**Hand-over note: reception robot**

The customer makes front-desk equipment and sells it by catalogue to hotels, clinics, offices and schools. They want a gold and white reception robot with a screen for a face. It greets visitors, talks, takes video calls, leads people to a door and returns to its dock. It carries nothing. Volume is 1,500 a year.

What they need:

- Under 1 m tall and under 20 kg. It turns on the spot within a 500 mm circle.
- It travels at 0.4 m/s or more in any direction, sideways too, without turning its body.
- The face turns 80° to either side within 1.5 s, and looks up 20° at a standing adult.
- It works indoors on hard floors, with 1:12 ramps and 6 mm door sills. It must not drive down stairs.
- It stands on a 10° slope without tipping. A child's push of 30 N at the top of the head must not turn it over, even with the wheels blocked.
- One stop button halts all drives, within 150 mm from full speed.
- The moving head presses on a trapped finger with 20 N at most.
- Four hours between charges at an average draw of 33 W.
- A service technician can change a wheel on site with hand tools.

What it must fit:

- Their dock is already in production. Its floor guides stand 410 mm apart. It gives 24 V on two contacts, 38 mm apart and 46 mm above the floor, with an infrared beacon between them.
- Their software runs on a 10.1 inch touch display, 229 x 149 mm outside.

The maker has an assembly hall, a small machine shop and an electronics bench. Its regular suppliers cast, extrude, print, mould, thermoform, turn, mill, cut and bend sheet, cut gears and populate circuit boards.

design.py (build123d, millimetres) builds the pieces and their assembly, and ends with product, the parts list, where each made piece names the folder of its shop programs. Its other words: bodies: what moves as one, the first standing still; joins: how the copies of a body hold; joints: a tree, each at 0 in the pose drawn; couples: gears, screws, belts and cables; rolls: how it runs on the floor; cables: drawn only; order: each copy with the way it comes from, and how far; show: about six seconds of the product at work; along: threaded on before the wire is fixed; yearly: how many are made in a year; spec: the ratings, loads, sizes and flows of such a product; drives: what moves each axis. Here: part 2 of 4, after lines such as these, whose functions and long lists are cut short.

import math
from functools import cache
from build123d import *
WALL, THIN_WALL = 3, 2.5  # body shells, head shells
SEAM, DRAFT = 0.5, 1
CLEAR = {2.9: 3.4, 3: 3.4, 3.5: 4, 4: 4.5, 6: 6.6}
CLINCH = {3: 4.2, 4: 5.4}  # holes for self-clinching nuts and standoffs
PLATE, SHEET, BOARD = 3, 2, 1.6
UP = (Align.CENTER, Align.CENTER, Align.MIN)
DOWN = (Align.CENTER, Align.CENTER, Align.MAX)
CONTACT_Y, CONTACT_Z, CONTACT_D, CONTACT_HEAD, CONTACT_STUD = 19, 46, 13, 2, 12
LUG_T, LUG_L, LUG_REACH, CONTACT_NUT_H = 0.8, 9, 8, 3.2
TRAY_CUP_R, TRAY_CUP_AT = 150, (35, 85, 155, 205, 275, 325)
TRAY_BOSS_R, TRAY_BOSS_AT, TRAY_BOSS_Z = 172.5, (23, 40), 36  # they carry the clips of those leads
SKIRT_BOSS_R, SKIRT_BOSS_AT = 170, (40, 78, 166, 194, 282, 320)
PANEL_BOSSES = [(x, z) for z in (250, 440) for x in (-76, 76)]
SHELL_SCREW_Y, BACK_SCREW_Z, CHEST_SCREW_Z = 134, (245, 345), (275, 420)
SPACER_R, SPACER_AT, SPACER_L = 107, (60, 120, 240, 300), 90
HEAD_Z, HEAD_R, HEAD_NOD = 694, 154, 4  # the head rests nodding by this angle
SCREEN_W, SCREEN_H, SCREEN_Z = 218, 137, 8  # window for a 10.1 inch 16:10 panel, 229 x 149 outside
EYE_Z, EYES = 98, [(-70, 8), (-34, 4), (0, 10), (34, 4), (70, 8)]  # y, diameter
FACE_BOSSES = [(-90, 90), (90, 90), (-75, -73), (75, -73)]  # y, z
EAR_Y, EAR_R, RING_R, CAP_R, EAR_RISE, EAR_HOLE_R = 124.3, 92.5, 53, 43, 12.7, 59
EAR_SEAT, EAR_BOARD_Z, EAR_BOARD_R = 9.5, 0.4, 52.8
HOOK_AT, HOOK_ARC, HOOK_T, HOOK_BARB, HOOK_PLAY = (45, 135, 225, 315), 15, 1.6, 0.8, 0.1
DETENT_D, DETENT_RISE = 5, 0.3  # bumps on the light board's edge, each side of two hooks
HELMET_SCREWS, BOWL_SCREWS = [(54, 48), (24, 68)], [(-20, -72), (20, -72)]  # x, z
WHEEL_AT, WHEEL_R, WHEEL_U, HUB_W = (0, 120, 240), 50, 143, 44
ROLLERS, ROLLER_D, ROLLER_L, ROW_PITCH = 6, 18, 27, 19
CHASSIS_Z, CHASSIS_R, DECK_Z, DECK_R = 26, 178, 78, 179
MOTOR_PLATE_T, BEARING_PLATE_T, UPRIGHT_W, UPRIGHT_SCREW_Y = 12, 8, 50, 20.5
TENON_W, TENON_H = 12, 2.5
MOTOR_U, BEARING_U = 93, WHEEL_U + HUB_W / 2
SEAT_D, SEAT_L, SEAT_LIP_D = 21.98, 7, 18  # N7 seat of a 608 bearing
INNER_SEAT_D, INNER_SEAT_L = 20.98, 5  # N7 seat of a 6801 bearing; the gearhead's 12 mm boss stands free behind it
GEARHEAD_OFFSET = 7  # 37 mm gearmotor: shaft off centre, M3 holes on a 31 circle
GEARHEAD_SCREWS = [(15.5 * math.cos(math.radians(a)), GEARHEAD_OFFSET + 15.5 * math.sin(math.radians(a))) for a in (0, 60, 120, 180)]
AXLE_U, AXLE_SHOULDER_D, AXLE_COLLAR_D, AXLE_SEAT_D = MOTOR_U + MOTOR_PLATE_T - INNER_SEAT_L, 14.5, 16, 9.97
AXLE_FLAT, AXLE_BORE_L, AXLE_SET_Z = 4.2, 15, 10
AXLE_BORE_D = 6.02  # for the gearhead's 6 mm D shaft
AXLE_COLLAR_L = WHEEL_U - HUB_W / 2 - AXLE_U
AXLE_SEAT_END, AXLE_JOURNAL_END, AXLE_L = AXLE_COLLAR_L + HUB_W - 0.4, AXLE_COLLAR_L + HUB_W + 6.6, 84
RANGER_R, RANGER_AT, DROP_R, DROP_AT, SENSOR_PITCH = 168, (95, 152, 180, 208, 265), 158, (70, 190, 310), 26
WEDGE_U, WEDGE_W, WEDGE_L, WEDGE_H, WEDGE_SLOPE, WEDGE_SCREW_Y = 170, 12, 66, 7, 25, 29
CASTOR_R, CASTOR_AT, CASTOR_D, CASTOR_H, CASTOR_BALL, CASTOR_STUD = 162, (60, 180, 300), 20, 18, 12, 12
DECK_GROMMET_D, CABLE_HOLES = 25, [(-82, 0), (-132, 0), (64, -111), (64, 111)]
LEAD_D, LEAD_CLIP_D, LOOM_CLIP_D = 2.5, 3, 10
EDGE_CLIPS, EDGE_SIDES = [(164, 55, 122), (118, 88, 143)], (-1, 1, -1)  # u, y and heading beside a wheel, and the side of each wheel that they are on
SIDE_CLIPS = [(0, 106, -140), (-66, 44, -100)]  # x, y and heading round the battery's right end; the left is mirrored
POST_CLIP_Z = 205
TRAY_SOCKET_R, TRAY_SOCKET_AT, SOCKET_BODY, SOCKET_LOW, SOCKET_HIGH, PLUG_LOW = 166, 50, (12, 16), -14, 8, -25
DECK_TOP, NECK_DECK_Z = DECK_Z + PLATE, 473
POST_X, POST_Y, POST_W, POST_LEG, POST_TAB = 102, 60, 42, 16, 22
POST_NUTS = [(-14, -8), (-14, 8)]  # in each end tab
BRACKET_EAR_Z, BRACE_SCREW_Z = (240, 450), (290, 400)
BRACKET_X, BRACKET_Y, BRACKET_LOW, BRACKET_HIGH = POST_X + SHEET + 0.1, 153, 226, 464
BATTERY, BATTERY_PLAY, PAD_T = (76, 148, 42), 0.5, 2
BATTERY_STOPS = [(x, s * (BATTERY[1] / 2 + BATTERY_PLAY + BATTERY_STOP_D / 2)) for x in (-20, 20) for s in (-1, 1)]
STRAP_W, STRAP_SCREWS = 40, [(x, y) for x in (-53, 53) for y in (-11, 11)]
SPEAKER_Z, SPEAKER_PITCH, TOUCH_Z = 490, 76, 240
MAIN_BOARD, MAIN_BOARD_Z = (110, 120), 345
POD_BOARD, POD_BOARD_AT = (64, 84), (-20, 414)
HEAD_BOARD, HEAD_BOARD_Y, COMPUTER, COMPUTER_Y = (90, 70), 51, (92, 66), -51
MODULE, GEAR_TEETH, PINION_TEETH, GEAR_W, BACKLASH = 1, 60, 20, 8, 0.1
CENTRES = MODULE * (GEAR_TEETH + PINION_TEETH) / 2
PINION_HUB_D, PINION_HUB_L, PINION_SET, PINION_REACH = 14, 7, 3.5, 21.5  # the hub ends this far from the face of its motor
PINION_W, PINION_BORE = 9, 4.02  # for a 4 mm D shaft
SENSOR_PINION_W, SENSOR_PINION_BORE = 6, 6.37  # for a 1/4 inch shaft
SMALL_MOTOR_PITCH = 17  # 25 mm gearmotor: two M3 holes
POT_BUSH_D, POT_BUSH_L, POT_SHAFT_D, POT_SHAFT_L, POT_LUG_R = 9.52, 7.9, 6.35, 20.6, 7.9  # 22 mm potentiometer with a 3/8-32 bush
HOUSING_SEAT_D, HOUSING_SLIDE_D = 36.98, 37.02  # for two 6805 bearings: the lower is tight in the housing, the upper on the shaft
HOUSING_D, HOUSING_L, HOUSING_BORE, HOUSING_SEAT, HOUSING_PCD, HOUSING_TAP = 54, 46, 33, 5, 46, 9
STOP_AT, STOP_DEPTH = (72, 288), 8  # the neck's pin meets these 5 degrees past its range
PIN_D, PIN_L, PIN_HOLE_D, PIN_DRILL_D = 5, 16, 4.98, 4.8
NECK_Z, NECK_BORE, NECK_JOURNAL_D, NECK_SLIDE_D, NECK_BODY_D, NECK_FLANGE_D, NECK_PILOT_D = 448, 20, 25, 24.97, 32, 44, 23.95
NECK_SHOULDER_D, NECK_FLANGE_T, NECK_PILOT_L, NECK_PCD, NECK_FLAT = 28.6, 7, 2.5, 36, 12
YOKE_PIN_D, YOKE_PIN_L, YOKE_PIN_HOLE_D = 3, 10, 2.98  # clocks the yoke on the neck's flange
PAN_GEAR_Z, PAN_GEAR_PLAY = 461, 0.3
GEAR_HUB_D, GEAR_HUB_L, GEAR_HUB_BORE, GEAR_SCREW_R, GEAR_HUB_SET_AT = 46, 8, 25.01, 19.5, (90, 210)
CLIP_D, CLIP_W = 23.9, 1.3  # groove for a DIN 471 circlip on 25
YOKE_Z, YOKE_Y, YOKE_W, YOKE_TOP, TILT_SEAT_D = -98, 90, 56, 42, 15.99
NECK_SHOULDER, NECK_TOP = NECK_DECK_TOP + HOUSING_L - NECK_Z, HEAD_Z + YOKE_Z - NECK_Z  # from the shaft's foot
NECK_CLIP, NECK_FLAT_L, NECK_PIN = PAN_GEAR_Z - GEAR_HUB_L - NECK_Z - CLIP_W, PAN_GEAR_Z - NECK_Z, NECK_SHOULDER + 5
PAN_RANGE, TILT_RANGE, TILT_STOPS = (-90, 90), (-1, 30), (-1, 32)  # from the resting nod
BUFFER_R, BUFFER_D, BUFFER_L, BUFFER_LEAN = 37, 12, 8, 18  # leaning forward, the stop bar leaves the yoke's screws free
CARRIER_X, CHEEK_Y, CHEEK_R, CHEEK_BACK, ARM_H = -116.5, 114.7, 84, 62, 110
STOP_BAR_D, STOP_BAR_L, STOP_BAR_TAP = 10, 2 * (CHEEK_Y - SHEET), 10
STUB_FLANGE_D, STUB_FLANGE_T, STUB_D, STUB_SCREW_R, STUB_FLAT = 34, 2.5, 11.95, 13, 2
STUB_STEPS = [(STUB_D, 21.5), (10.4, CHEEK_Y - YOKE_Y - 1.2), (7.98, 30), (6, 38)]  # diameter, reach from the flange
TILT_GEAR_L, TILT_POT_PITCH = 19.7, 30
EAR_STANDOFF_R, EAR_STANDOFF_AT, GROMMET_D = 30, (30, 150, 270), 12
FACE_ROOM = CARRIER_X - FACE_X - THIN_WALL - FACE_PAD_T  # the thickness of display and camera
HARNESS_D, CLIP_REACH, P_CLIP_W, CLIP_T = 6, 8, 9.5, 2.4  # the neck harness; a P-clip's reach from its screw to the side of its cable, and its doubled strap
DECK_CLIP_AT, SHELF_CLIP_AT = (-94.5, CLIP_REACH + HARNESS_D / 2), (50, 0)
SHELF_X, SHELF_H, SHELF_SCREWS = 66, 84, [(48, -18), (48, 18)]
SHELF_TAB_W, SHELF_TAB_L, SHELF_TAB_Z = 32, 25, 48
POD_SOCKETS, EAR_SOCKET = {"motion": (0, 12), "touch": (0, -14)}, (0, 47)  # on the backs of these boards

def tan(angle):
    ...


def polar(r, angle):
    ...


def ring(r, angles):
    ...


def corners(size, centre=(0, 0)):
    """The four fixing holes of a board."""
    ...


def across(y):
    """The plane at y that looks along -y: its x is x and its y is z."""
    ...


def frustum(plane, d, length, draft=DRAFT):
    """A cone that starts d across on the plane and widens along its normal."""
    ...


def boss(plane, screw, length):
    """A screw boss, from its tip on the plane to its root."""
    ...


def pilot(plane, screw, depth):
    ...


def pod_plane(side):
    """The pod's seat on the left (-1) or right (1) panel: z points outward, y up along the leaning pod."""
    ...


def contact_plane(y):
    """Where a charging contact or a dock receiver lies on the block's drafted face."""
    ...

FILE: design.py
def make_ear_light_ring():
    foot, top, r = EAR_BOARD_Z + BOARD, EAR_RISE + 0.3, RING_R - 0.2
    with BuildPart() as light:
        with BuildSketch(Plane.XZ):
            Polygon((CAP_R + 0.2, top), (CAP_R + 0.2, top - THIN_WALL), (r - 2.2, top - THIN_WALL), (r - 2, foot), (r - 0.1, foot), (r, EAR_SEAT - 2), (r, EAR_SEAT), (r - 0.1, top), align=None)
        revolve(axis=Axis.Z)
        # lugs behind the surround, between its hooks
        with BuildSketch(Plane.XY.offset(EAR_SEAT - 2)):
            Circle(r + 2.5)
            Circle(r - 1, mode=Mode.SUBTRACT)
            with Locations([Rot(0, 0, a) * Pos(r + 2, 0) for a in HOOK_AT]):
                Rectangle(8, RING_R * math.radians(HOOK_ARC) + 2, mode=Mode.SUBTRACT)
        extrude(amount=2)
    return light.part


def make_ear_cap():
    foot, seat, top = EAR_BOARD_Z + BOARD, EAR_RISE + 0.3 - THIN_WALL, EAR_RISE + 1.5
    with BuildPart() as cap:
        with BuildSketch(Plane.XZ) as section:
            Polygon((0, top - 2.2), (CAP_R - 2.3, top - 2.2), (CAP_R - 2, seat - 1.5), (CAP_R + 1.3, seat - 1.5), (CAP_R + 1.3, seat), (CAP_R, seat), (CAP_R - 0.1, top), (0, top), align=None)
            fillet(section.vertices().group_by(Axis.Y)[-1].sort_by(Axis.X)[-1], 1.5)
        revolve(axis=Axis.Z)
        # a hollow post that stands on the light board
        add(frustum(Plane((0, 0, foot)), 12, top - foot - 1))
        add(frustum(Plane((0, 0, foot)), 9.2, top - foot - 2.2, -DRAFT), mode=Mode.SUBTRACT)
    return cap.part


# ================================================================ frame
def channel(width, depth, t):
    """The section of a U bent at a radius of one thickness: its back on the x axis, its legs toward +y."""
    with BuildSketch(mode=Mode.PRIVATE) as section:
        RectangleRounded(width, depth + 3 * t, 2 * t, align=(Align.CENTER, Align.MIN))
        with Locations((0, t)):
            RectangleRounded(width - 2 * t, depth + 3 * t, t, align=(Align.CENTER, Align.MIN), mode=Mode.SUBTRACT)
        Rectangle(width, depth, align=(Align.CENTER, Align.MIN), mode=Mode.INTERSECT)
    return section.sketch


def per_wheel(points):
    """Points given for the rear wheel's drive, repeated for all three."""
    return [Rot(0, 0, a) * Pos(*p) for a in WHEEL_AT for p in points]


def per_sensor(r, angles):
    return [Rot(0, 0, a) * Pos(r, s * SENSOR_PITCH / 2) for a in angles for s in (-1, 1)]


def clip_eye(d):
    """Where the cable lies in a P-clip that is screwed down at the origin."""
    return -CLIP_REACH - d / 2, 0, (d + CLIP_T) / 2


def deck_clip(d, x, y, heading, side):
    """The place of a clip whose cable passes x, y on this heading, with its screw on the left (1) or the right (-1)."""
    return Pos(x, y, DECK_TOP) * Rot(0, 0, heading + 90 * side) * Pos(-clip_eye(d)[0], 0)


LEAD_CLIPS = [Rot(0, 0, a) * deck_clip(LEAD_CLIP_D, u, s * y, s * heading, s) for a, s in zip(WHEEL_AT, EDGE_SIDES) for u, y, heading in EDGE_CLIPS]
BUNDLE_CLIPS = [deck_clip(HARNESS_D, x, s * y, s * heading, s) for s in (-1, 1) for x, y, heading in SIDE_CLIPS]
TRAY_SOCKET = Rot(0, 0, TRAY_SOCKET_AT) * Pos(TRAY_SOCKET_R, 0, DECK_TOP)
DECK_TAPS = [*STRAP_SCREWS, *BATTERY_STOPS, *[(p.position.X, p.position.Y) for p in per_sensor(RANGER_R, RANGER_AT) + per_sensor(TRAY_SOCKET_R, [TRAY_SOCKET_AT]) + LEAD_CLIPS + BUNDLE_CLIPS]]
UPRIGHT_SCREWS = [(u, s * UPRIGHT_SCREW_Y) for u in (MOTOR_U + MOTOR_PLATE_T / 2, BEARING_U + BEARING_PLATE_T / 2) for s in (-1, 1)]
WEDGE_SCREWS = [(WEDGE_U, s * WEDGE_SCREW_Y) for s in (-1, 1)]
POST_SCREWS = [(i * (POST_X + x), j * POST_Y + y) for i in (-1, 1) for j in (-1, 1) for x, y in POST_NUTS]


def drive_plate(r, wheel_slot, screw_hole):
    """What chassis and deck share: a disc with slots for the wheels and for the uprights' tenons, and the holes of the screws that tie them."""
    with BuildSketch(mode=Mode.PRIVATE) as plate:
        Circle(r)
        with Locations(per_wheel([(WHEEL_U, 0)])):
            RectangleRounded(HUB_W - 2, wheel_slot, 4, mode=Mode.SUBTRACT)
        with Locations(per_wheel([(MOTOR_U + MOTOR_PLATE_T / 2, 0)])):
            Rectangle(MOTOR_PLATE_T + 0.3, TENON_W + 0.3, mode=Mode.SUBTRACT)
        with Locations(per_wheel([(BEARING_U + BEARING_PLATE_T / 2 - 0.85, 0)])):
            Rectangle(BEARING_PLATE_T + 2.6, TENON_W + 0.3, mode=Mode.SUBTRACT)
        with Locations(per_wheel(UPRIGHT_SCREWS)):
            Circle(screw_hole / 2, mode=Mode.SUBTRACT)
    return plate.sketch


def make_chassis():
    with BuildPart() as chassis:
        with BuildSketch(Plane.XY.offset(CHASSIS_Z)):
            add(drive_plate(CHASSIS_R, 98, CLEAR[4]))
            Circle(55, mode=Mode.SUBTRACT)
            with Locations([Rot(0, 0, a) * Pos(SKIRT_BOSS_R + 5, 0) for a in sorted({*SKIRT_BOSS_AT, *TRAY_BOSS_AT})]):
                SlotCenterToCenter(10, 12, mode=Mode.SUBTRACT)  # lets a driver reach the skirt's screws, and passes the tray's clips
            with Locations(ring(CASTOR_R, CASTOR_AT)):
                Circle(CLEAR[6] / 2, mode=Mode.SUBTRACT)
            with Locations(ring(DROP_R, DROP_AT)):
                Circle(5.5, mode=Mode.SUBTRACT)
            with Locations(per_sensor(DROP_R, DROP_AT)):
                Circle(3 / 2, mode=Mode.SUBTRACT)
            with Locations(ring(TRAY_CUP_R, TRAY_CUP_AT)):
                Circle(CLINCH[4] / 2, mode=Mode.SUBTRACT)
        extrude(amount=PLATE)
    return chassis.part


def make_deck():
    with BuildPart() as deck:
        with BuildSketch(Plane.XY.offset(DECK_Z)):
            add(drive_plate(DECK_R, 88, 4))
            with Locations(CABLE_HOLES):
                Circle(DECK_GROMMET_D / 2, mode=Mode.SUBTRACT)
            with Locations(POST_SCREWS):
                Circle(CLEAR[4] / 2, mode=Mode.SUBTRACT)
            with Locations(ring(SKIRT_BOSS_R, SKIRT_BOSS_AT)):
                Circle(CLEAR[4] / 2, mode=Mode.SUBTRACT)
            with Locations(per_wheel(WEDGE_SCREWS)):
                Circle(CLEAR[3] / 2, mode=Mode.SUBTRACT)
            with Locations(Pos(0, 0, -DECK_TOP) * TRAY_SOCKET):
                Rectangle(SOCKET_BODY[0] + 2.4, SOCKET_BODY[1] + 0.6, mode=Mode.SUBTRACT)
            with Locations(DECK_TAPS):
                Circle(3 / 2, mode=Mode.SUBTRACT)
        extrude(amount=PLATE)
    return deck.part


WEDGE_TOP = Plane((0, 0, WEDGE_H), x_dir=(1, 0, -tan(WEDGE_SLOPE)), z_dir=(tan(WEDGE_SLOPE), 0, 1))
SENSOR_EARS = [(0, s * SENSOR_PITCH / 2) for s in (-1, 1)]
WEDGE_RELIEFS, RELIEF_D = [(u - WEDGE_U, y) for u, y in UPRIGHT_SCREWS[2:]], 5  # over the tips of the bearing plate's screws


def make_sensor_wedge():
    """Aims a ranger down at the floor beyond its wheel."""
    with BuildPart() as wedge:
        Box(WEDGE_W, WEDGE_L, 2 * WEDGE_H, align=UP)
        split(bisect_by=WEDGE_TOP, keep=Keep.BOTTOM)
        with Locations([(0, y) for _, y in WEDGE_SCREWS]):
            Cylinder(3 / 2, 2 * WEDGE_H, align=UP, mode=Mode.SUBTRACT)
        with Locations(WEDGE_RELIEFS):
            Cylinder(RELIEF_D / 2, 2 * WEDGE_H, align=UP, mode=Mode.SUBTRACT)
        with Locations(WEDGE_TOP), Locations(SENSOR_EARS):
            Cylinder(3 / 2, 2 * WEDGE_H, align=DOWN, mode=Mode.SUBTRACT)
    return wedge.part


def make_battery_strap():
    top, inner = BATTERY[2] + PAD_T, BATTERY[0] / 2 + BATTERY_PLAY
    with BuildPart() as strap:
        with BuildSketch(Plane.XZ) as section:
            half = [(inner, top), (inner, 0), (inner + 23, 0), (inner + 23, SHEET), (inner + SHEET, SHEET), (inner + SHEET, top + SHEET)]
            Polygon(*half, *[(-x, z) for x, z in half[::-1]], align=None)
            for corner, radius in ((half[0], SHEET), (half[4], SHEET), (half[1], 2 * SHEET), (half[5], 2 * SHEET)):
                fillet([v for v in section.vertices() if math.dist((abs(v.X), v.Y), corner) < 0.01], radius)
        extrude(amount=STRAP_W / 2, both=True)
        with Locations(STRAP_SCREWS):
            Cylinder(CLEAR[3] / 2, 10, mode=Mode.SUBTRACT)
    return strap.part


def make_post():
    """A steel channel with a tab at each end. Its web stands at x = 0, its flanges point to -x."""
    length = NECK_DECK_Z - DECK_TOP
    with BuildPart() as post:
        with BuildSketch(Plane.XY.rotated((0, 0, 90)).offset(7)):
            add(channel(POST_W, POST_LEG, SHEET))
        extrude(amount=length - 14)
        with BuildSketch(Plane((0, 0, length / 2), x_dir=(0, 0, 1), z_dir=(0, -1, 0))):
            add(channel(length, POST_TAB, SHEET))
        extrude(amount=POST_W / 2 - 5, both=True)
        with Locations([(x, y, z) for x, y in POST_NUTS for z in (0, length)]):
            Cylinder(CLINCH[4] / 2, 8, mode=Mode.SUBTRACT)
        with BuildSketch(Plane.YZ):
            with Locations([(0, z - DECK_TOP) for z in BRACKET_EAR_Z + BRACE_SCREW_Z]):
                Circle(CLINCH[4] / 2)
            with Locations((0, POST_CLIP_Z - DECK_TOP)):
                Circle(CLINCH[3] / 2)
        extrude(amount=-SHEET, mode=Mode.SUBTRACT)
    return post.part


def make_board_plate():
    """Braces two posts and carries a board."""
    height = BRACE_SCREW_Z[1] - BRACE_SCREW_Z[0]
    with BuildPart() as plate:
        with BuildSketch():
            RectangleRounded(2 * POST_Y + 20, height + 20, 6)
            RectangleRounded(64, 54, 10, mode=Mode.SUBTRACT)
            with GridLocations(2 * POST_Y, height, 2, 2):
                Circle(CLEAR[4] / 2, mode=Mode.SUBTRACT)
            with Locations(corners(MAIN_BOARD)):
                Circle(CLINCH[3] / 2, mode=Mode.SUBTRACT)
        extrude(amount=SHEET)
    return plate.part


@cache
def make_left_side_bracket():
    mid, height = (BRACKET_LOW + BRACKET_HIGH) / 2, BRACKET_HIGH - BRACKET_LOW
    with BuildPart() as bracket:
        with BuildSketch(Plane((0, -BRACKET_Y, BRACKET_LOW))):
            add(channel(2 * BRACKET_X, BRACKET_Y - POST_Y + 10, SHEET))
        extrude(amount=height)
        with BuildSketch(across(-BRACKET_Y)):
            with Locations((0, SPEAKER_Z - 20)):
                RectangleRounded(SPEAKER_PITCH + 18, 76, 8)
        extrude(amount=-SHEET)
        with BuildSketch(across(-BRACKET_Y)):
            with Locations((0, SPEAKER_Z)):
                SlotOverall(54, 20)
            with Locations((0, 305)):
                RectangleRounded(130, 90, 15)
            with Locations(PANEL_BOSSES):
                Circle(CLEAR[3.5] / 2)
            with Locations(corners(POD_BOARD, POD_BOARD_AT) + [(s * SPEAKER_PITCH / 2, SPEAKER_Z) for s in (-1, 1)]):
                Circle(CLINCH[3] / 2)
            with Locations(POD_BOARD_AT):
                RectangleRounded(30, 62, 8)
        extrude(amount=-SHEET, mode=Mode.SUBTRACT)
        with BuildSketch(Plane.YZ):
            with Locations((-POST_Y, mid)):
                RectangleRounded(90, height - 56, 12)
            with Locations([(-POST_Y, z) for z in BRACKET_EAR_Z]):
                Circle(CLEAR[4] / 2)
            with Locations([(-SHELL_SCREW_Y, z) for z in CHEST_SCREW_Z]):
                Circle(CLEAR[3.5] / 2)
        extrude(amount=BRACKET_X, both=True, mode=Mode.SUBTRACT)
        with BuildSketch(Plane.YZ):
            with Locations([(-SHELL_SCREW_Y, z) for z in CHEST_SCREW_Z]):
                Circle(6)  # lets a driver reach the chest's screws
            with Locations([(-SHELL_SCREW_Y, z) for z in BACK_SCREW_Z]):
                Circle(CLINCH[4] / 2)
        extrude(amount=BRACKET_X, mode=Mode.SUBTRACT)
    return bracket.part


def make_right_side_bracket():
    with BuildPart() as bracket:
        add(mirror(make_left_side_bracket(), Plane.XZ, mode=Mode.PRIVATE))
    return bracket.part


PAN_DRIVE_SCREWS = [(CENTRES, s * SMALL_MOTOR_PITCH / 2) for s in (-1, 1)]
HOUSING_SCREWS = ring(HOUSING_PCD / 2, (45, 135, 225, 315))
NECK_SCREWS, YOKE_PIN = ring(NECK_PCD / 2, (60, 120, 240, 300)), (NECK_PCD / 2, 0)


def make_neck_deck():
    with BuildPart() as deck:
        with BuildSketch(Plane.XY.offset(NECK_DECK_Z)):
            RectangleRounded(2 * POST_X, 2 * SPACER_R - 8, 22)
            Circle(37.2 / 2, mode=Mode.SUBTRACT)  # centres on the lower 6805 bearing
            with Locations((CENTRES, 0)):
                Circle(7.2 / 2, mode=Mode.SUBTRACT)
            with Locations((-CENTRES, 0)):
                Circle(9.6 / 2, mode=Mode.SUBTRACT)
            with Locations((-CENTRES, POT_LUG_R)):
                Circle(2 / 2, mode=Mode.SUBTRACT)  # for the lug that keeps the potentiometer from turning
            with Locations(PAN_DRIVE_SCREWS):
                Circle(CLEAR[3] / 2, mode=Mode.SUBTRACT)
            with Locations(HOUSING_SCREWS + POST_SCREWS):
                Circle(CLEAR[4] / 2, mode=Mode.SUBTRACT)
            with Locations(ring(SPACER_R, SPACER_AT)):
                Circle(CLINCH[4] / 2, mode=Mode.SUBTRACT)
            with Locations(DECK_CLIP_AT):
                Circle(CLINCH[3] / 2, mode=Mode.SUBTRACT)
            with Locations((0, -66), (0, 66)):
                RectangleRounded(70, 40, 12, mode=Mode.SUBTRACT)
            with Locations((78, 0), (-78, 0)):
                RectangleRounded(18, 50, 8, mode=Mode.SUBTRACT)
        extrude(amount=SHEET)
    return deck.part


# ================================================================ wheel drives
UPRIGHT_H, UPRIGHT_AXLE = DECK_Z - CHASSIS_Z - PLATE, WHEEL_R - CHASSIS_Z - PLATE


def upright(t, seat_d, seat_l):
    """A plate between chassis and deck, with a bearing seat in the face at z = 0. It lies flat here, with the axle at the origin and y upward."""
    mid = UPRIGHT_H / 2 - UPRIGHT_AXLE
    with BuildPart() as plate:
        with BuildSketch():
            with Locations((0, mid)):
                Rectangle(UPRIGHT_W, UPRIGHT_H)
                Rectangle(TENON_W, UPRIGHT_H + 2 * TENON_H)
        extrude(amount=t)
        with Locations([Plane((s * UPRIGHT_SCREW_Y, mid, t / 2), z_dir=(0, 1, 0)) for s in (-1, 1)]):
            Cylinder(CLEAR[4] / 2, UPRIGHT_H, mode=Mode.SUBTRACT)
        Cylinder(seat_d / 2, seat_l, align=UP, mode=Mode.SUBTRACT)
        Cone(seat_d / 2 + 0.4, seat_d / 2, 0.4, align=UP, mode=Mode.SUBTRACT)
        Cylinder(SEAT_LIP_D / 2, t, align=UP, mode=Mode.SUBTRACT)
    return plate.part


def make_motor_plate():
    """Its bearing takes the wheel's load off the gearhead, which is centred by its shaft and only then screwed tight."""
    with BuildPart() as plate:
        add(upright(MOTOR_PLATE_T, INNER_SEAT_D, INNER_SEAT_L))
        with Locations(GEARHEAD_SCREWS):
            Cylinder(CLEAR[3] / 2, MOTOR_PLATE_T, align=UP, mode=Mode.SUBTRACT)
    return plate.part


def make_bearing_plate():
    return upright(BEARING_PLATE_T, SEAT_D, SEAT_L)


def stepped(steps, start=0, lead=0.5):
    """A shaft's outline, as radius and z, from its diameters and the z at which each ends; with a lead-in at every step."""
    points, z = [], start
    for k, (d, end) in enumerate(steps):
        rises = k == 0 or d > steps[k - 1][0]
        falls = k == len(steps) - 1 or d > steps[k + 1][0]
        points += [(d / 2 - lead, z), (d / 2, z + lead)] if rises else [(d / 2, z)]
        points += [(d / 2, end - lead), (d / 2 - lead, end)] if falls else [(d / 2, end)]
        z = end
    return points


def turned(outline, bore=None):
    """A solid of revolution from its outline and, from the same end, its bore."""
    inside = bore or [(0, outline[0][1]), (0, outline[-1][1])]
    with BuildPart() as solid:
        with BuildSketch(Plane.XZ):
            Polygon(*outline, *inside[::-1], align=None)
        revolve(axis=Axis.Z)
    return solid.part


AXLE_OUTLINE = stepped([(11.99, INNER_SEAT_L), (AXLE_SHOULDER_D, INNER_SEAT_L + 1.5), (AXLE_COLLAR_D, AXLE_COLLAR_L), (AXLE_SEAT_D, AXLE_SEAT_END), (7.99, AXLE_JOURNAL_END), (6, AXLE_L)], lead=0.4)


def make_wheel_shaft():
    with BuildPart() as shaft:
        add(turned(AXLE_OUTLINE))
        Cylinder(AXLE_BORE_D / 2, AXLE_BORE_L, align=UP, mode=Mode.SUBTRACT)
        Cylinder(5.8 / 2, AXLE_BORE_L + 1, align=UP, mode=Mode.SUBTRACT)
        Cone(3.5, 3, 0.5, align=UP, mode=Mode.SUBTRACT)
        with Locations((0, AXLE_FLAT, AXLE_COLLAR_L + 1)):
            Box(12, 3, HUB_W, align=(Align.CENTER, Align.MIN, Align.MIN), mode=Mode.SUBTRACT)
        with Locations(Plane((0, 0, AXLE_SET_Z), z_dir=(0, 1, 0))):
            Cylinder(4 / 2, 10, align=UP, mode=Mode.SUBTRACT)
    return shaft.part


CONTACT_OUTLINE = stepped([(4, 0), (CONTACT_D, CONTACT_HEAD)], -CONTACT_STUD)


def make_charging_contact():
    with BuildPart() as contact:
        add(turned(CONTACT_OUTLINE))
    return contact.part


# ================================================================ pan and tilt
def gear_outline(teeth):
    """Involute teeth at 20 degrees; one tooth stands on +x."""
    pitch = MODULE * teeth / 2
    base, root, tip = pitch * math.cos(math.radians(20)), pitch - 1.25 * MODULE, pitch + MODULE

    def half_angle(r):
        roll = math.acos(base / r)
        return math.degrees((math.pi * MODULE / 2 - BACKLASH) / (2 * pitch) + tan(20) - math.radians(20) - math.tan(roll) + roll)

    radii = [max(base, root), pitch, tip]
    foot = half_angle(radii[0])
    edges = [Edge.make_three_point_arc(*[polar(r, side * half_angle(r)) for r in radii]) for side in (-1, 1)]
    edges += [Edge.make_line(polar(root, side * foot), polar(base, side * foot)) for side in (-1, 1) if base > root]
    edges += [Edge.make_line(polar(tip, -half_angle(tip)), polar(tip, half_angle(tip))), Edge.make_line(polar(root, foot), polar(root, 360 / teeth - foot))]
    return Face(Wire.combine([e.rotate(Axis.Z, 360 * k / teeth) for k in range(teeth) for e in edges], 1e-4)[0])


@cache
def gear_rim():
    """The toothed rim and the web that both large gears have."""
    with BuildPart() as gear:
        with BuildSketch():
            add(gear_outline(GEAR_TEETH))
        extrude(amount=GEAR_W)
        add(frustum(Plane.XY.offset(WALL), MODULE * GEAR_TEETH - 8, GEAR_W), mode=Mode.SUBTRACT)
    return gear.part


GEAR_SCREWS = ring(GEAR_SCREW_R, (30, 150, 270))


def make_pan_gear():
    """Countersunk screws hold its web to the hub without play."""
    height = NECK_DECK_Z - PAN_GEAR_Z - PAN_GEAR_PLAY
    with BuildPart() as gear:
        add(gear_rim())
        add(frustum(Plane((0, 0, height), z_dir=(0, 0, -1)), NECK_SHOULDER_D, height - 1))
        add(frustum(Plane.XY, NECK_JOURNAL_D + 0.2, height, 0.5), mode=Mode.SUBTRACT)
        with Locations([(*p, WALL) for p in GEAR_SCREWS]):
            CounterSinkHole(3.2 / 2, 6.72 / 2, counter_sink_angle=90)
    return gear.part


GEAR_HUB_OUTLINE = stepped([(GEAR_HUB_D, GEAR_HUB_L)])
GEAR_HUB_INSIDE = [(GEAR_HUB_BORE / 2 + r, z) for r, z in ((0.3, 0), (0, 0.3), (0, GEAR_HUB_L - 0.3), (0.3, GEAR_HUB_L))]
GEAR_HUB_SETS = [Plane((0, 0, GEAR_HUB_L / 2), z_dir=(*polar(1, a), 0)) for a in GEAR_HUB_SET_AT]


def make_gear_hub():
    """Two set screws lock it on the neck shaft, one of them on the flat."""
    with BuildPart() as hub:
        add(turned(GEAR_HUB_OUTLINE, GEAR_HUB_INSIDE))
        with Locations(GEAR_SCREWS):
            Cylinder(3 / 2, GEAR_HUB_L, align=UP, mode=Mode.SUBTRACT)
        with Locations(GEAR_HUB_SETS):
            Cylinder(4 / 2, GEAR_HUB_D, align=UP, mode=Mode.SUBTRACT)
    return hub.part


STUB_SCREWS = ring(STUB_SCREW_R, (90, 210, 330))


def make_tilt_gear():
    tips = [Plane((*p, TILT_GEAR_L), z_dir=(0, 0, -1)) for p in STUB_SCREWS]
    with BuildPart() as gear:
        add(gear_rim())
        add([boss(t, 2.9, TILT_GEAR_L - 1) for t in tips])
        add(frustum(Plane((0, 0, GEAR_W + 2), z_dir=(0, 0, -1)), 16, GEAR_W))
        add(frustum(Plane.XY, STUB_D + 0.1, GEAR_W + 2, 0.5), mode=Mode.SUBTRACT)
        add([pilot(t, 2.9, TILT_GEAR_L - 2) for t in tips], mode=Mode.SUBTRACT)
    return gear.part


def pinion_outline(width):
    return stepped([(MODULE * (PINION_TEETH + 2), width), (PINION_HUB_D, width + PINION_HUB_L)], lead=0.3)


def pinion(width, bore):
    with BuildPart() as wheel:
        with BuildSketch():
            add(gear_outline(PINION_TEETH))
        extrude(amount=width)
        Cylinder(PINION_HUB_D / 2, width + PINION_HUB_L, align=UP)
        add(turned(pinion_outline(width)), mode=Mode.INTERSECT)
        Cylinder(bore / 2, width + PINION_HUB_L, align=UP, mode=Mode.SUBTRACT)
        Cone(bore / 2 + 0.4, bore / 2, 0.4, align=UP, mode=Mode.SUBTRACT)
        with Locations(Plane((0, 0, width + PINION_SET), z_dir=(0, 1, 0))):
            Cylinder(3 / 2, 10, align=UP, mode=Mode.SUBTRACT)
    return wheel.part


def make_pinion():
    return pinion(PINION_W, PINION_BORE)


def make_sensor_pinion():
    return pinion(SENSOR_PINION_W, SENSOR_PINION_BORE)


HOUSING_OUTLINE = stepped([(HOUSING_D, HOUSING_L)])
# the lower bearing stands out of its seat and centres the housing in the deck
HOUSING_INSIDE = [
    (HOUSING_SEAT_D / 2 + 0.4, 0), (HOUSING_SEAT_D / 2, 0.4), (HOUSING_SEAT_D / 2, HOUSING_SEAT), (HOUSING_BORE / 2, HOUSING_SEAT),
    (HOUSING_BORE / 2, HOUSING_L - 7), (HOUSING_SLIDE_D / 2, HOUSING_L - 7), (HOUSING_SLIDE_D / 2, HOUSING_L - 0.4), (HOUSING_SLIDE_D / 2 + 0.4, HOUSING_L),
]
STOP_PINS = ring(HOUSING_PCD / 2, STOP_AT)


def make_neck_housing():
    with BuildPart() as housing:
        add(turned(HOUSING_OUTLINE, HOUSING_INSIDE))
        with Locations(HOUSING_SCREWS):
            Cylinder(4 / 2, HOUSING_TAP, align=UP, mode=Mode.SUBTRACT)
            Cylinder(3.3 / 2, HOUSING_TAP + 2, align=UP, mode=Mode.SUBTRACT)
        with Locations([(*p, HOUSING_L) for p in STOP_PINS]):
            Cylinder(PIN_HOLE_D / 2, STOP_DEPTH, align=DOWN, mode=Mode.SUBTRACT)
            Cylinder(PIN_DRILL_D / 2, STOP_DEPTH + 0.5, align=DOWN, mode=Mode.SUBTRACT)
    return housing.part


# the shaft is eased below the upper bearing, so that the lower one and the gear's hub slide on
NECK_OUTLINE = [
    (NECK_SLIDE_D / 2 - 0.4, 0), (NECK_SLIDE_D / 2, 0.4), (NECK_SLIDE_D / 2, NECK_SHOULDER - 8), (NECK_JOURNAL_D / 2 + 0.005, NECK_SHOULDER - 7),
    *stepped([(NECK_JOURNAL_D + 0.01, NECK_SHOULDER), (NECK_SHOULDER_D, NECK_SHOULDER + 1), (NECK_BODY_D, NECK_TOP - NECK_FLANGE_T), (NECK_FLANGE_D, NECK_TOP), (NECK_PILOT_D, NECK_TOP + NECK_PILOT_L)], lead=0.4)[2:],
]
NECK_INSIDE = [(NECK_BORE / 2 + 0.5, 0), (NECK_BORE / 2, 0.5), (NECK_BORE / 2, NECK_TOP + NECK_PILOT_L - 0.5), (NECK_BORE / 2 + 0.5, NECK_TOP + NECK_PILOT_L)]


def make_neck_shaft():
    with BuildPart() as shaft:
        add(turned(NECK_OUTLINE, NECK_INSIDE))
        with BuildSketch(Plane.XY.offset(NECK_CLIP)):
            Circle(NECK_JOURNAL_D)
            Circle(CLIP_D / 2, mode=Mode.SUBTRACT)
        extrude(amount=CLIP_W, mode=Mode.SUBTRACT)
        with Locations((0, NECK_FLAT, 0)):
            Box(20, 3, NECK_FLAT_L, align=(Align.CENTER, Align.MIN, Align.MIN), mode=Mode.SUBTRACT)
        with Locations(Plane((0, 0, NECK_PIN), z_dir=(-1, 0, 0))):
            Cylinder(PIN_HOLE_D / 2, NECK_BODY_D, align=UP, mode=Mode.SUBTRACT)
        with Locations([(*p, NECK_TOP) for p in NECK_SCREWS]):
            Cylinder(3 / 2, NECK_FLANGE_T, align=DOWN, mode=Mode.SUBTRACT)
        with Locations((*YOKE_PIN, NECK_TOP)):
            Cylinder(YOKE_PIN_HOLE_D / 2, NECK_FLANGE_T, align=DOWN, mode=Mode.SUBTRACT)
    return shaft.part


TILT_MOTOR_SCREWS = [(s * SMALL_MOTOR_PITCH / 2, -CENTRES) for s in (-1, 1)]
TILT_POT_SCREWS = [(s * TILT_POT_PITCH / 2, 0) for s in (-1, 1)]

BUFFER_AT = polar(BUFFER_R, 90 + BUFFER_LEAN + sum(TILT_STOPS) / 2 - HEAD_NOD)


def make_yoke():
    notch = (TILT_STOPS[1] - TILT_STOPS[0]) / 2 + math.degrees(math.asin(BUFFER_D / 2 / BUFFER_R))
    with BuildPart() as yoke:
        with BuildSketch(Plane.YZ.shift_origin((0, 0, YOKE_Z))):
            add(channel(2 * YOKE_Y, YOKE_TOP - YOKE_Z, PLATE))
        extrude(amount=YOKE_W / 2, both=True)
        fillet(yoke.edges().filter_by(Axis.Y).group_by(Axis.Z)[-1], 4)
        with BuildSketch(Plane.XY.offset(YOKE_Z)):
            Circle((NECK_PILOT_D + 0.25) / 2)
            with Locations(NECK_SCREWS):
                Circle(CLEAR[3] / 2)
            with Locations(YOKE_PIN):
                SlotCenterToCenter(1, YOKE_PIN_D + 0.2)
        extrude(amount=PLATE, mode=Mode.SUBTRACT)
        with BuildSketch(Plane.XZ):
            Circle(TILT_SEAT_D / 2)  # tight seats of the F688 bearings
            Polygon(*[polar(r, 90 + BUFFER_LEAN + s * notch) for r, s in ((BUFFER_R - 5, -1), (60, -1), (60, 1), (BUFFER_R - 5, 1))], align=None)  # the tilt's stops
        extrude(amount=YOKE_Y, both=True, mode=Mode.SUBTRACT)
        with BuildSketch(Plane.XZ):
            with Locations((0, -CENTRES)):
                Circle(7.2 / 2)
            with Locations(TILT_MOTOR_SCREWS):
                Circle(CLEAR[3] / 2)
        extrude(amount=YOKE_Y, mode=Mode.SUBTRACT)
        with BuildSketch(Plane.XZ):
            with Locations(TILT_POT_SCREWS):
                Circle(CLEAR[3] / 2)
        extrude(amount=-YOKE_Y, mode=Mode.SUBTRACT)
    return yoke.part


EAR_STANDOFFS = ring(EAR_STANDOFF_R, EAR_STANDOFF_AT)


def make_head_carrier():
    """A U whose web clamps display and camera against the face, and whose cheeks carry stubs, shells and ears."""
    with BuildPart() as carrier:
        with BuildSketch(Plane((CARRIER_X, 0, 0), x_dir=(0, -1, 0), z_dir=(0, 0, 1))):
            add(channel(2 * CHEEK_Y, -CARRIER_X, SHEET))
        extrude(amount=ARM_H / 2, both=True)
        for y in (-CHEEK_Y + SHEET, CHEEK_Y):
            with BuildSketch(across(y)):
                Circle(CHEEK_R)
                with Locations((CHEEK_BACK, 0)):  # short enough to clear the press brake's ram
                    Rectangle(CHEEK_R, 2 * CHEEK_R, align=(Align.MIN, Align.CENTER), mode=Mode.SUBTRACT)
            extrude(amount=SHEET)
        with BuildSketch(Plane.YZ.offset(CARRIER_X)):
            with Locations((0, 13)):
                RectangleRounded(200, 186, 18)
            with Locations((0, 45)):
                RectangleRounded(200, 112, 10)
        extrude(amount=SHEET)
        with BuildSketch(Plane.YZ.offset(CARRIER_X)):
            with Locations((-48, SCREEN_Z), (48, SCREEN_Z)):
                RectangleRounded(76, 106, 12)
            with Locations((17, EYE_Z - 4)):
                SlotOverall(18, 10)
            with Locations(FACE_BOSSES):
                Circle(CLEAR[2.9] / 2)
        extrude(amount=SHEET, mode=Mode.SUBTRACT)
        with BuildSketch(Plane.XZ):
            Circle((STUB_D + 0.25) / 2)
            with Locations((-66, 0)):
                RectangleRounded(58, 70, 14)
            with Locations(STUB_SCREWS):
                Circle(CLEAR[2.9] / 2)
            with Locations(EAR_SOCKET):
                Circle(GROMMET_D / 2)
            with Locations(HELMET_SCREWS + BOWL_SCREWS + EAR_STANDOFFS):
                Circle(CLINCH[3] / 2)
            with Locations(SHELF_SCREWS):
                Circle(CLEAR[3] / 2)
            with Locations(BUFFER_AT):
                Circle(CLEAR[4] / 2)
        extrude(amount=CHEEK_Y, both=True, mode=Mode.SUBTRACT)
        with BuildSketch(Plane.XZ):
            with Locations(STUB_SCREWS):
                Circle(CLINCH[3] / 2)
        extrude(amount=-CHEEK_Y, mode=Mode.SUBTRACT)
    return carrier.part


STOP_BAR_OUTLINE = stepped([(STOP_BAR_D, STOP_BAR_L)])


def make_stop_bar():
    """Ties the cheeks together; its two buffers travel in the notches of the yoke."""
    with BuildPart() as bar:
        add(turned(STOP_BAR_OUTLINE))
        with Locations(Plane.XY, Plane((0, 0, STOP_BAR_L), z_dir=(0, 0, -1))):
            Cylinder(4 / 2, STOP_BAR_TAP, align=UP, mode=Mode.SUBTRACT)
            Cylinder(3.3 / 2, STOP_BAR_TAP + 2, align=UP, mode=Mode.SUBTRACT)
    return bar.part


SHELF_Y = CHEEK_Y - SHEET - 0.1
SHELF_STANDOFFS = corners(COMPUTER, (COMPUTER_Y, 0)) + corners(HEAD_BOARD, (HEAD_BOARD_Y, 0))


def make_board_shelf():
    """Closes the carrier at the back; its boards balance the display, and the tab on top carries the harness's clip."""
    with BuildPart() as shelf:
        with BuildSketch(Plane((SHELF_X, 0, 0), x_dir=(0, 1, 0), z_dir=(0, 0, 1))):
            add(channel(2 * SHELF_Y, SHELF_X - SHELF_SCREWS[0][0] + 8, SHEET))
        extrude(amount=28, both=True)
        with BuildSketch(Plane.YZ.offset(SHELF_X)):
            RectangleRounded(204, SHELF_H, 6)
        extrude(amount=-SHEET)
        with BuildSketch(Plane((SHELF_X, 0, 0), x_dir=(0, 0, 1), z_dir=(0, -1, 0))):
            add(channel(2 * SHELF_TAB_Z, SHELF_TAB_L, SHEET))
            Rectangle(SHELF_TAB_Z, SHELF_TAB_L, align=(Align.MAX, Align.MIN), mode=Mode.SUBTRACT)
        extrude(amount=SHELF_TAB_W / 2, both=True)
        with Locations((*SHELF_CLIP_AT, SHELF_TAB_Z)):
            Cylinder(CLINCH[3] / 2, SHEET, align=DOWN, mode=Mode.SUBTRACT)
        with BuildSketch(Plane.YZ.offset(SHELF_X)):
            with Locations((COMPUTER_Y, 0), (HEAD_BOARD_Y, 0)):
                RectangleRounded(58, 40, 10)
            with Locations(SHELF_STANDOFFS):
                Circle(CLINCH[3] / 2)
        extrude(amount=-SHEET, mode=Mode.SUBTRACT)
        with BuildSketch(Plane.XZ):
            with Locations(SHELF_SCREWS):
                Circle(CLINCH[3] / 2)
        extrude(amount=SHELF_Y, both=True, mode=Mode.SUBTRACT)
    return shelf.part


STUB_OUTLINE = stepped([(STUB_FLANGE_D, 0), *STUB_STEPS], -STUB_FLANGE_T, 0.3)
STUB_FLAT_FROM = STUB_STEPS[2][1] + 0.5


def make_tilt_stub():
    with BuildPart() as stub:
        add(turned(STUB_OUTLINE))
        with Locations((0, STUB_FLAT, STUB_FLAT_FROM)):
            Box(8, 3, 10, align=(Align.CENTER, Align.MIN, Align.MIN), mode=Mode.SUBTRACT)  # turns the potentiometer
        with Locations(STUB_SCREWS):
            Cylinder(CLEAR[3] / 2, STUB_FLANGE_T, align=DOWN, mode=Mode.SUBTRACT)
    return stub.part


# ================================================================ circuit boards
def bare_board(size):
    with BuildPart() as board:
        with BuildSketch():
            RectangleRounded(*size, 3)
            with Locations(corners(size)):
                Circle(3.2 / 2, mode=Mode.SUBTRACT)
        extrude(amount=BOARD)
    return board.part


def make_power_board():
    return bare_board(MAIN_BOARD)


def make_motion_board():
    return bare_board(MAIN_BOARD)


def make_head_board():
    return bare_board(HEAD_BOARD)


def make_pod_light_board():
    return bare_board(POD_BOARD)


def ear_board_edge():
    """The arcs of the board's edge, each as three points: a notch between every two hooks, and the detents."""
    notch, bump, depth = HOOK_ARC / 2 + 4, math.degrees(DETENT_D / 2 / EAR_BOARD_R), HOOK_BARB + 0.4
    marks = []
    for k, angle in enumerate(HOOK_AT):
        inner = EAR_BOARD_R - depth
        marks.append([(EAR_BOARD_R, angle - 45 - notch), (inner + 0.3, angle - 44 - notch), (inner, angle - 42.5 - notch)])
        marks.append([(inner, angle - 47.5 + notch), (inner + 0.3, angle - 46 + notch), (EAR_BOARD_R, angle - 45 + notch)])
        for s in (-1, 1) * (k % 2):
            middle = angle + s * (HOOK_ARC / 2 + bump)
            marks.append([(EAR_BOARD_R, middle - bump), (RING_R + DETENT_RISE, middle), (EAR_BOARD_R, middle + bump)])
    arcs = []
    for mark, following in zip(marks, marks[1:] + [[(r, a + 360) for r, a in marks[0]]]):
        arcs += [mark, [mark[2], (mark[2][0], (mark[2][1] + following[0][1]) / 2), following[0]]]
    return [[polar(*p) for p in arc] for arc in arcs]


def make_ear_light_board():
    with BuildPart() as board:
        with BuildSketch():
            with BuildLine():
                for arc in ear_board_edge():
                    ThreePointArc(arc)
            make_face()
            with Locations(EAR_STANDOFFS):
                Circle(3.2 / 2, mode=Mode.SUBTRACT)
        extrude(amount=BOARD)
    return board.part


# ================================================================ bought units
def d_shaft(d, flat, start, end, flat_from):
    """A shaft along z with its flat toward +y."""
    with BuildPart() as shaft:
        with Locations((0, 0, start)):
            Cylinder(d / 2, end - start, align=UP)
        with Locations((0, flat, flat_from)):
            Box(d, d, end - flat_from, align=(Align.CENTER, Align.MIN, Align.MIN), mode=Mode.SUBTRACT)
    return shaft.part


def geared_case(sections, offset, nose, shaft_d, screws):
    """A gearmotor behind its face at z = 0: diameter and length of each section, its boss and its M3 holes."""
    with BuildPart() as case:
        z = 0
        for d, length in sections:
            with Locations((0, offset, z)):
                Cylinder(d / 2, length, align=DOWN)
            z -= length
        Cylinder(nose[0] / 2, nose[1], align=UP)
        with Locations((0, 0, -8)):
            Cylinder(shaft_d / 2 + 0.02, 20, align=UP, mode=Mode.SUBTRACT)
        with Locations(screws):
            Cylinder(3 / 2, 5, align=DOWN, mode=Mode.SUBTRACT)
    return case.part


SMALL_SCREWS = [(s * SMALL_MOTOR_PITCH / 2, 0) for s in (-1, 1)]
ROLLER_AT = [(s * ROW_PITCH / 2, (k + (s > 0) / 2) * 360 / ROLLERS - 90) for s in (-1, 1) for k in range(ROLLERS)]  # row, angle


def make_wheel_motor():
    return geared_case([(37, 24), (35.8, 46), (28, 9)], GEARHEAD_OFFSET, (12, 6), 6, GEARHEAD_SCREWS)


def make_head_motor():
    return geared_case([(25, 23), (24.4, 31)], 0, (7, 2), 4, SMALL_SCREWS)


def make_pan_potentiometer():
    with BuildPart() as case:
        Cylinder(22.2 / 2, 19, align=DOWN)
        Cylinder(POT_BUSH_D / 2, POT_BUSH_L, align=UP)
        with Locations((-POT_LUG_R, 0)):
            Cylinder(1.6 / 2, 1.4, align=UP)
        with Locations((0, 0, -8)):
            Cylinder(POT_SHAFT_D / 2 + 0.02, 20, align=UP, mode=Mode.SUBTRACT)
    return case.part


def make_omni_hub():
    with BuildPart() as hub:
        Cylinder(14, HUB_W - 3)
        with Locations((0, 0, -HUB_W / 2)):
            Cylinder(7.5, 2, align=UP)
            Cylinder(6.2, HUB_W, align=UP)
        for row in (-ROW_PITCH / 2, ROW_PITCH / 2):
            with BuildSketch(Plane.XY.offset(row)):
                Circle(WHEEL_R - 3.5)
                with Locations([Rot(0, 0, a) * Pos(WHEEL_R - ROLLER_D / 2 + 2, 0) for r, a in ROLLER_AT if r == row]):
                    Rectangle(ROLLER_D + 4.5, ROLLER_L, mode=Mode.SUBTRACT)
            extrude(amount=5, both=True)
        add(d_shaft(10, AXLE_FLAT + 0.05, -HUB_W, HUB_W, 1.5 - HUB_W / 2), mode=Mode.SUBTRACT)
    return hub.part


def make_omni_roller():
    end = math.sqrt(WHEEL_R**2 - ROLLER_L**2 / 4) - WHEEL_R + ROLLER_D / 2
    with BuildPart() as roller:
        with BuildSketch():
            with BuildLine():
                barrel = ThreePointArc((end, -ROLLER_L / 2), (ROLLER_D / 2, 0), (end, ROLLER_L / 2))
                Polyline(barrel @ 1, (0, ROLLER_L / 2), (0, -ROLLER_L / 2), barrel @ 0)
            make_face()
        revolve(axis=Axis.Y)
    return roller.part


def eared_unit(size, pitch, ear_t):
    """A bought module on z = 0, with a screw ear at each end along y."""
    with BuildPart() as unit:
        Box(*size, align=UP)
        with BuildSketch():
            SlotCenterToCenter(pitch, 8, rotation=90)
            with Locations((0, -pitch / 2), (0, pitch / 2)):
                Circle(CLEAR[3] / 2, mode=Mode.SUBTRACT)
        extrude(amount=ear_t)
    return unit.part


def make_ranger():
    with BuildPart() as ranger:
        add(eared_unit((14, 18, 11), SENSOR_PITCH, 2))
        with Locations([Plane((7, y, 6), z_dir=(1, 0, 0)) for y in (-2.5, 2.5)]):
            Cylinder(1.5, 1.5, align=UP)
    return ranger.part


def make_drop_sensor():
    with BuildPart() as sensor:
        add(eared_unit((14, 18, 9), SENSOR_PITCH, 2))
        Cylinder(5, 7, align=DOWN)
        Box(4.5, 7.9, 15, align=UP)  # JST PH socket, three ways
    return sensor.part


def make_castor_body():
    """Its shoulder bears on z = 0, and its stud points up."""
    with BuildPart() as body:
        add(turned([(CASTOR_BALL / 2 + 1, 3.5 - CASTOR_H), (CASTOR_D / 2, 6.5 - CASTOR_H), (CASTOR_D / 2, 0), (3, 0), (3, CASTOR_STUD - 0.5), (2.5, CASTOR_STUD)]))
        with Locations([(0, s * (17 + CASTOR_D) / 2) for s in (-1, 1)]):
            Box(CASTOR_D, CASTOR_D, CASTOR_H, align=DOWN, mode=Mode.SUBTRACT)  # flats for a 17 mm spanner
        with Locations((0, 0, CASTOR_BALL / 2 - CASTOR_H)):
            Sphere(CASTOR_BALL / 2 + 0.03, mode=Mode.SUBTRACT)
    return body.part


def make_castor_ball():
    with BuildPart() as ball:
        Sphere(CASTOR_BALL / 2)
    return ball.part


def make_tray_socket():
    """Its ears bear on z = 0; its mouth looks down, with the catch for the plug's latch on +x."""
    side = SOCKET_BODY[0] / 2
    with BuildPart() as body:
        add(eared_unit((*SOCKET_BODY, SOCKET_HIGH), SENSOR_PITCH, 2))
        Box(*SOCKET_BODY, -SOCKET_LOW, align=DOWN)
        with BuildSketch(Plane.XZ):
            Polygon((side, SOCKET_LOW), (side + 0.8, SOCKET_LOW + 2), (side + 0.8, SOCKET_LOW + 3), (side, SOCKET_LOW + 3), align=None)
        extrude(amount=2, both=True)
        with Locations((0, 0, SOCKET_LOW)):
            Box(SOCKET_BODY[0] - 2, SOCKET_BODY[1] - 2, 9, align=UP, mode=Mode.SUBTRACT)
    return body.part


def make_tray_plug():
    """Drawn in its socket's frame."""
    side, hook = SOCKET_BODY[0] / 2, SOCKET_LOW + 3.04
    with BuildPart() as plug:
        with Locations((0, 0, PLUG_LOW)):
            Box(SOCKET_BODY[0] - 2.1, SOCKET_BODY[1] - 2.1, SOCKET_LOW + 9 - PLUG_LOW, align=UP)
        with BuildSketch(Plane.XZ):
            arm = [(side + 2, PLUG_LOW), (side + 2, hook + 2.5), (side + 1, hook + 2.5), (side + 0.1, hook + 0.6), (side + 0.1, hook), (side + 1, hook), (side + 1, PLUG_LOW + 2)]
            Polygon((0, PLUG_LOW), *arm, (0, PLUG_LOW + 2), align=None)
        extrude(amount=2, both=True)
    return plug.part


def make_loudspeaker():
    with BuildPart() as speaker:
        add(eared_unit((32, SPEAKER_PITCH - 10, 20), SPEAKER_PITCH, 2))
        with BuildSketch():
            SlotOverall(50, 18, rotation=90)
        extrude(amount=2, mode=Mode.SUBTRACT)
    return speaker.part


def block(size, radius=0):
    with BuildPart() as solid:
        Box(*size, align=UP)
        if radius:
            fillet(solid.edges().filter_by(Axis.Z), radius)
    return solid.part


def make_display():
    """Stands on its back; the glass fills the face's window."""
    with BuildPart() as display:
        add(block((229, 149, FACE_ROOM), 8))
        add(block((SCREEN_W - 0.6, SCREEN_H - 0.6, FACE_ROOM + THIN_WALL - 0.2), 2))
    return display.part


def make_camera_bar():
    with BuildPart() as bar:
        add(block((152, 12, FACE_ROOM), 3))
        for y, d in EYES:
            with Locations((y, 0)):
                Cylinder(d / 2 - 0.15, FACE_ROOM + THIN_WALL - 0.3, align=UP)
    return bar.part


def make_computer():
    with BuildPart() as computer:
        add(bare_board(COMPUTER))
        with Locations((0, 0, BOARD)):
            Box(48, 44, 4, align=UP)
            with GridLocations(5.8, 0, 9, 1):
                Box(1.6, 44, 12, align=UP)  # heat spreader
            with Locations((-37, 0), (37, 0)):
                Box(12, 36, 7, align=UP)  # sockets
    return computer.part


def make_tilt_potentiometer():
    with BuildPart() as case:
        with BuildSketch():
            Circle(11.5)
            SlotCenterToCenter(TILT_POT_PITCH, 7)
        extrude(amount=10)
        Cylinder(8.5, 2.5, align=UP, mode=Mode.SUBTRACT)
        Cylinder(5.05, 10, align=UP, mode=Mode.SUBTRACT)
        with Locations(TILT_POT_SCREWS):
            Cylinder(3 / 2, 6, align=UP, mode=Mode.SUBTRACT)
    return case.part


def make_tilt_wiper():
    with BuildPart() as wiper:
        Cylinder(5, 6.5, align=UP)
        add(d_shaft(6.1, STUB_FLAT + 0.05, -1, 8, -1), mode=Mode.SUBTRACT)
    return wiper.part


def tube(outer, bore, length):
    with BuildPart() as solid:
        Cylinder(outer / 2, length, align=UP)
        Cylinder(bore / 2, length, align=UP, mode=Mode.SUBTRACT)
    return solid.part


def panel_fitting(d, bezel, length):
    """A button, lamp or sonar in a hole of a shell; the bezel bears on z = 0."""
    return turned([(d / 2, -length), (d / 2, 0), (bezel / 2, 0), (bezel / 2, 1), (bezel / 2 - 1.5, 2.2), (d / 2 - 2, 2.2), (d / 2 - 2, 1.6)], [(0, -length), (0, 1.6)])


def booted(d, wall, length):
    """A capsule in a rubber boot, 0.4 over its hole, that is pushed in from behind a wall whose face is z = 0."""
    return turned([(d / 2 + 1.5, -length), (d / 2 + 1.5, -wall), (d / 2 + 0.2, -wall), (d / 2 + 0.2, -0.6), (d / 2 - 0.2, -0.2)])


def grommet(hole, wall, t):
    r, lip = hole / 2, t / 2 + 0.5
    return turned([(r + t, -lip), (r + t, 0), (r, 0), (r, wall), (r + t, wall), (r + t, wall + lip)], [(r - t, -lip), (r - t, wall + lip)])


def make_neck_bush():
    """Lines a mouth of the neck shaft's bore, in which it is 0.3 tight; its flange bears on z = 0."""
    r = NECK_BORE / 2
    return turned([(r - 0.5, -8), (r + 0.15, -7), (r + 0.15, 0), (r + 1.5, 0), (r + 1.5, 2)], [(r - 2, -8), (r - 2, 1), (r - 1, 2)])


def p_clip(d):
    """A nylon P-clip, screwed down at the origin; its cable runs along y."""
    x, _, z = clip_eye(d)
    with BuildPart() as clip:
        with BuildSketch(Plane.XZ):
            with Locations((x, z)):
                Circle(z)
            Polygon((x, 0), (5, 0), (5, CLIP_T), (x, CLIP_T), align=None)
            with Locations((x, z)):
                Circle(d / 2, mode=Mode.SUBTRACT)
        extrude(amount=P_CLIP_W / 2, both=True)
        Cylinder(CLEAR[3] / 2, CLIP_T, align=UP, mode=Mode.SUBTRACT)
    return clip.part


def make_ring_lug():
    """A right-angle ring terminal for M4; the lead leaves along z."""
    with BuildPart() as lug:
        with BuildSketch():
            Circle(4)
            Rectangle(3.6, LUG_REACH, align=(Align.CENTER, Align.MIN))
            Circle(4.3 / 2, mode=Mode.SUBTRACT)
        extrude(amount=LUG_T)
        with Locations((0, LUG_REACH)):
            Cylinder(1.8, LUG_L, align=UP)
    return lug.part


def make_rocker_switch():
    with BuildPart() as switch:
        Box(19, 12.7, 11, align=DOWN)
        Box(7.8, 4.8, 17.1, align=DOWN)
        Box(21, 15, 2, align=UP)
        with BuildSketch(Plane.XZ):
            Polygon((-8.3, 2), (8.3, 2), (8.3, 5), (-8.3, 3), align=None)
        extrude(amount=5, both=True)
    return switch.part


def make_charging_jack():
    return turned([(3.25, -13), (3.25, -8), (4, -8), (4, 0), (5, 0), (5, 2), (2.8, 2), (2.8, -7)], [(0, -13), (0, -7)])


# ================================================================ standard parts
def button_screw(d, length):
    """ISO 7380."""
    head, height = 1.9 * d, 0.55 * d
    with BuildPart() as screw:
        add(turned([(d / 2, -length), (d / 2, 0), (head / 2, 0), (head / 2, 0.15 * height), (0.455 * head, 0.4 * height), (0.35 * head, 0.78 * height), (0.22 * head, height)]))
        with BuildSketch(Plane.XY.offset(height)):
            RegularPolygon((0.5 * d + 0.5) / 2, 6, major_radius=False)
        extrude(amount=-0.6 * height, mode=Mode.SUBTRACT)
    return screw.part


def cap_screw(d, length):
    """ISO 4762."""
    head = 1.5 * d + 1
    with BuildPart() as screw:
        add(turned([(d / 2, -length), (d / 2, 0), (head / 2, 0), (head / 2, 0.9 * d), (head / 2 - 0.1 * d, d)]))
        with BuildSketch(Plane.XY.offset(d)):
            RegularPolygon((0.5 * d + 1) / 2, 6, major_radius=False)
        extrude(amount=-0.5 * d, mode=Mode.SUBTRACT)
    return screw.part


def countersunk_screw(d, length):
    """ISO 10642; the top of its head is z = 0."""
    with BuildPart() as screw:
        add(turned([(d / 2, -length), (d / 2, -0.62 * d), (1.12 * d, 0)]))
        with BuildSketch():
            RegularPolygon((0.5 * d + 0.5) / 2, 6, major_radius=False)
        extrude(amount=-0.4 * d, mode=Mode.SUBTRACT)
    return screw.part


def tapping_screw(d, length):
    head, height = 1.9 * d, 0.83 * d
    with BuildPart() as screw:
        add(turned([(0.1 * d, -length), (d / 2, 0.8 * d - length), (d / 2, 0), (head / 2, 0), (head / 2, 0.55 * height), (0.33 * head, height)]))
        with BuildSketch(Plane.XY.offset(height)):
            Rectangle(d, 0.25 * d)
            Rectangle(0.25 * d, d)
        extrude(amount=-0.55 * height, mode=Mode.SUBTRACT)
    return screw.part


def set_screw(d, length):
    with BuildPart() as screw:
        add(turned([(0.39 * d, -length), (d / 2, 0.12 * d - length), (d / 2, 0)]))
        with BuildSketch():
            RegularPolygon(d / 4, 6, major_radius=False)
        extrude(amount=-0.39 * length, mode=Mode.SUBTRACT)
    return screw.part


def hex_nut(d, flats, height):
    with BuildPart() as nut:
        with BuildSketch():
            RegularPolygon(flats / 2, 6, major_radius=False)
            Circle(d / 2, mode=Mode.SUBTRACT)
        extrude(amount=height)
        add(turned([(flats / 2, 0), (0.6 * flats, 0.055 * flats), (0.6 * flats, height - 0.055 * flats), (flats / 2, height)]), mode=Mode.INTERSECT)
    return nut.part


def clinch_nut(d):
    body, height = {3: (6.3, 1.5), 4: (7.9, 2)}[d]
    return turned([(CLINCH[d] / 2, -0.9), (CLINCH[d] / 2, 0), (body / 2, 0), (body / 2, height)], [(d / 2, -0.9), (d / 2, height)])


def make_hex_spacer():
    with BuildPart() as spacer:
        with BuildSketch():
            RegularPolygon(7 / 2, 6, major_radius=False)
        extrude(amount=SPACER_L)
        Cylinder(4 / 2, 6, align=DOWN)
        with Locations((0, 0, SPACER_L)):
            Cylinder(4 / 2, 10, align=DOWN, mode=Mode.SUBTRACT)
    return spacer.part


def make_flanged_outer_ring():
    return turned([(8, -3.9), (8, 0), (9, 0), (9, 1.1)], [(5.5, -3.9), (5.5, 1.1)])


def make_circlip():
    with BuildPart() as clip:
        with BuildSketch():
            with Locations((0, -0.5)):
                Circle(14.6)
            with Locations((0, 14)):
                RectangleRounded(11, 5.6, 2)
            Circle(CLIP_D / 2, mode=Mode.SUBTRACT)
            with Locations((0, 14)):
                Rectangle(2, 8, mode=Mode.SUBTRACT)
        extrude(amount=1.2)
    return clip.part


def make_lock_nut():
    with BuildPart() as nut:
        add(hex_nut(6, 10, 5.2))
        add(tube(9, 6, 7))
    return nut.part


def dowel(d, length):
    return turned(stepped([(d, length)], lead=0.1 * d))


# ================================================================ where every copy sits
def facing(x, y, z, bearing):
    """An upright frame: its z looks along the bearing and its y is up."""
    return Pos(x, y, z) * Rot(0, 0, bearing) * Plane.YZ.location


def on(frames, points, z=0, flip=False):
    """Places at points of each frame's plane z; flipped ones look the other way."""
    return [frame * Pos(x, y, z) * Rot(180 * flip, 0, 0) for frame in frames for x, y in points]


def at(frames, z=0, flip=False):
    return on(frames, [(0, 0)], z, flip)


def in_helmet(plane, d):
    """The seat of a bezel on the rim of its hole in the ball."""
    return HEAD * plane.offset(math.sqrt(HEAD_R**2 - d**2 / 4) - HEAD_R).location


FLOOR = [Location()]
NECK, HEAD = Pos(0, 0, HEAD_Z), Location((0, 0, HEAD_Z), (0, -HEAD_NOD, 0))
DRIVES = [facing(0, 0, WHEEL_R, a) for a in WHEEL_AT]
POSTS = [Pos(i * POST_X, j * POST_Y, DECK_TOP) * Rot(0, 0, 90 - 90 * i) for i in (-1, 1) for j in (-1, 1)]
POST_WEBS = [p * facing(0, 0, -DECK_TOP, 0) for p in POSTS]
FRONT, REAR = facing(-POST_X, 0, MAIN_BOARD_Z, 180), facing(POST_X, 0, MAIN_BOARD_Z, 0)
SIDES = [facing(0, s * (BRACKET_Y - SHEET), 0, s * 90) for s in (-1, 1)]  # the inner faces of the side brackets
POD_BOARDS = [facing(POD_BOARD_AT[0], s * (BRACKET_Y - SHEET), POD_BOARD_AT[1], s * 90) for s in (-1, 1)]
PODS = [pod_plane(s).location for s in (-1, 1)]
SPEAKERS = [p * Rot(0, 0, 90) for p in on(SIDES, [(0, SPEAKER_Z)], flip=True)]
BACKWARD, FORWARD = [facing(0, 0, 0, 0)], [facing(0, 0, 0, 180)]
CONTACTS = [contact_plane(s * CONTACT_Y).location for s in (-1, 1)]
LUGS = [facing(*p.position, 180) * Rot(-DRAFT, 0, 0) * Pos(0, 0, WALL + CONTACT_NUT_H) for p in CONTACTS]
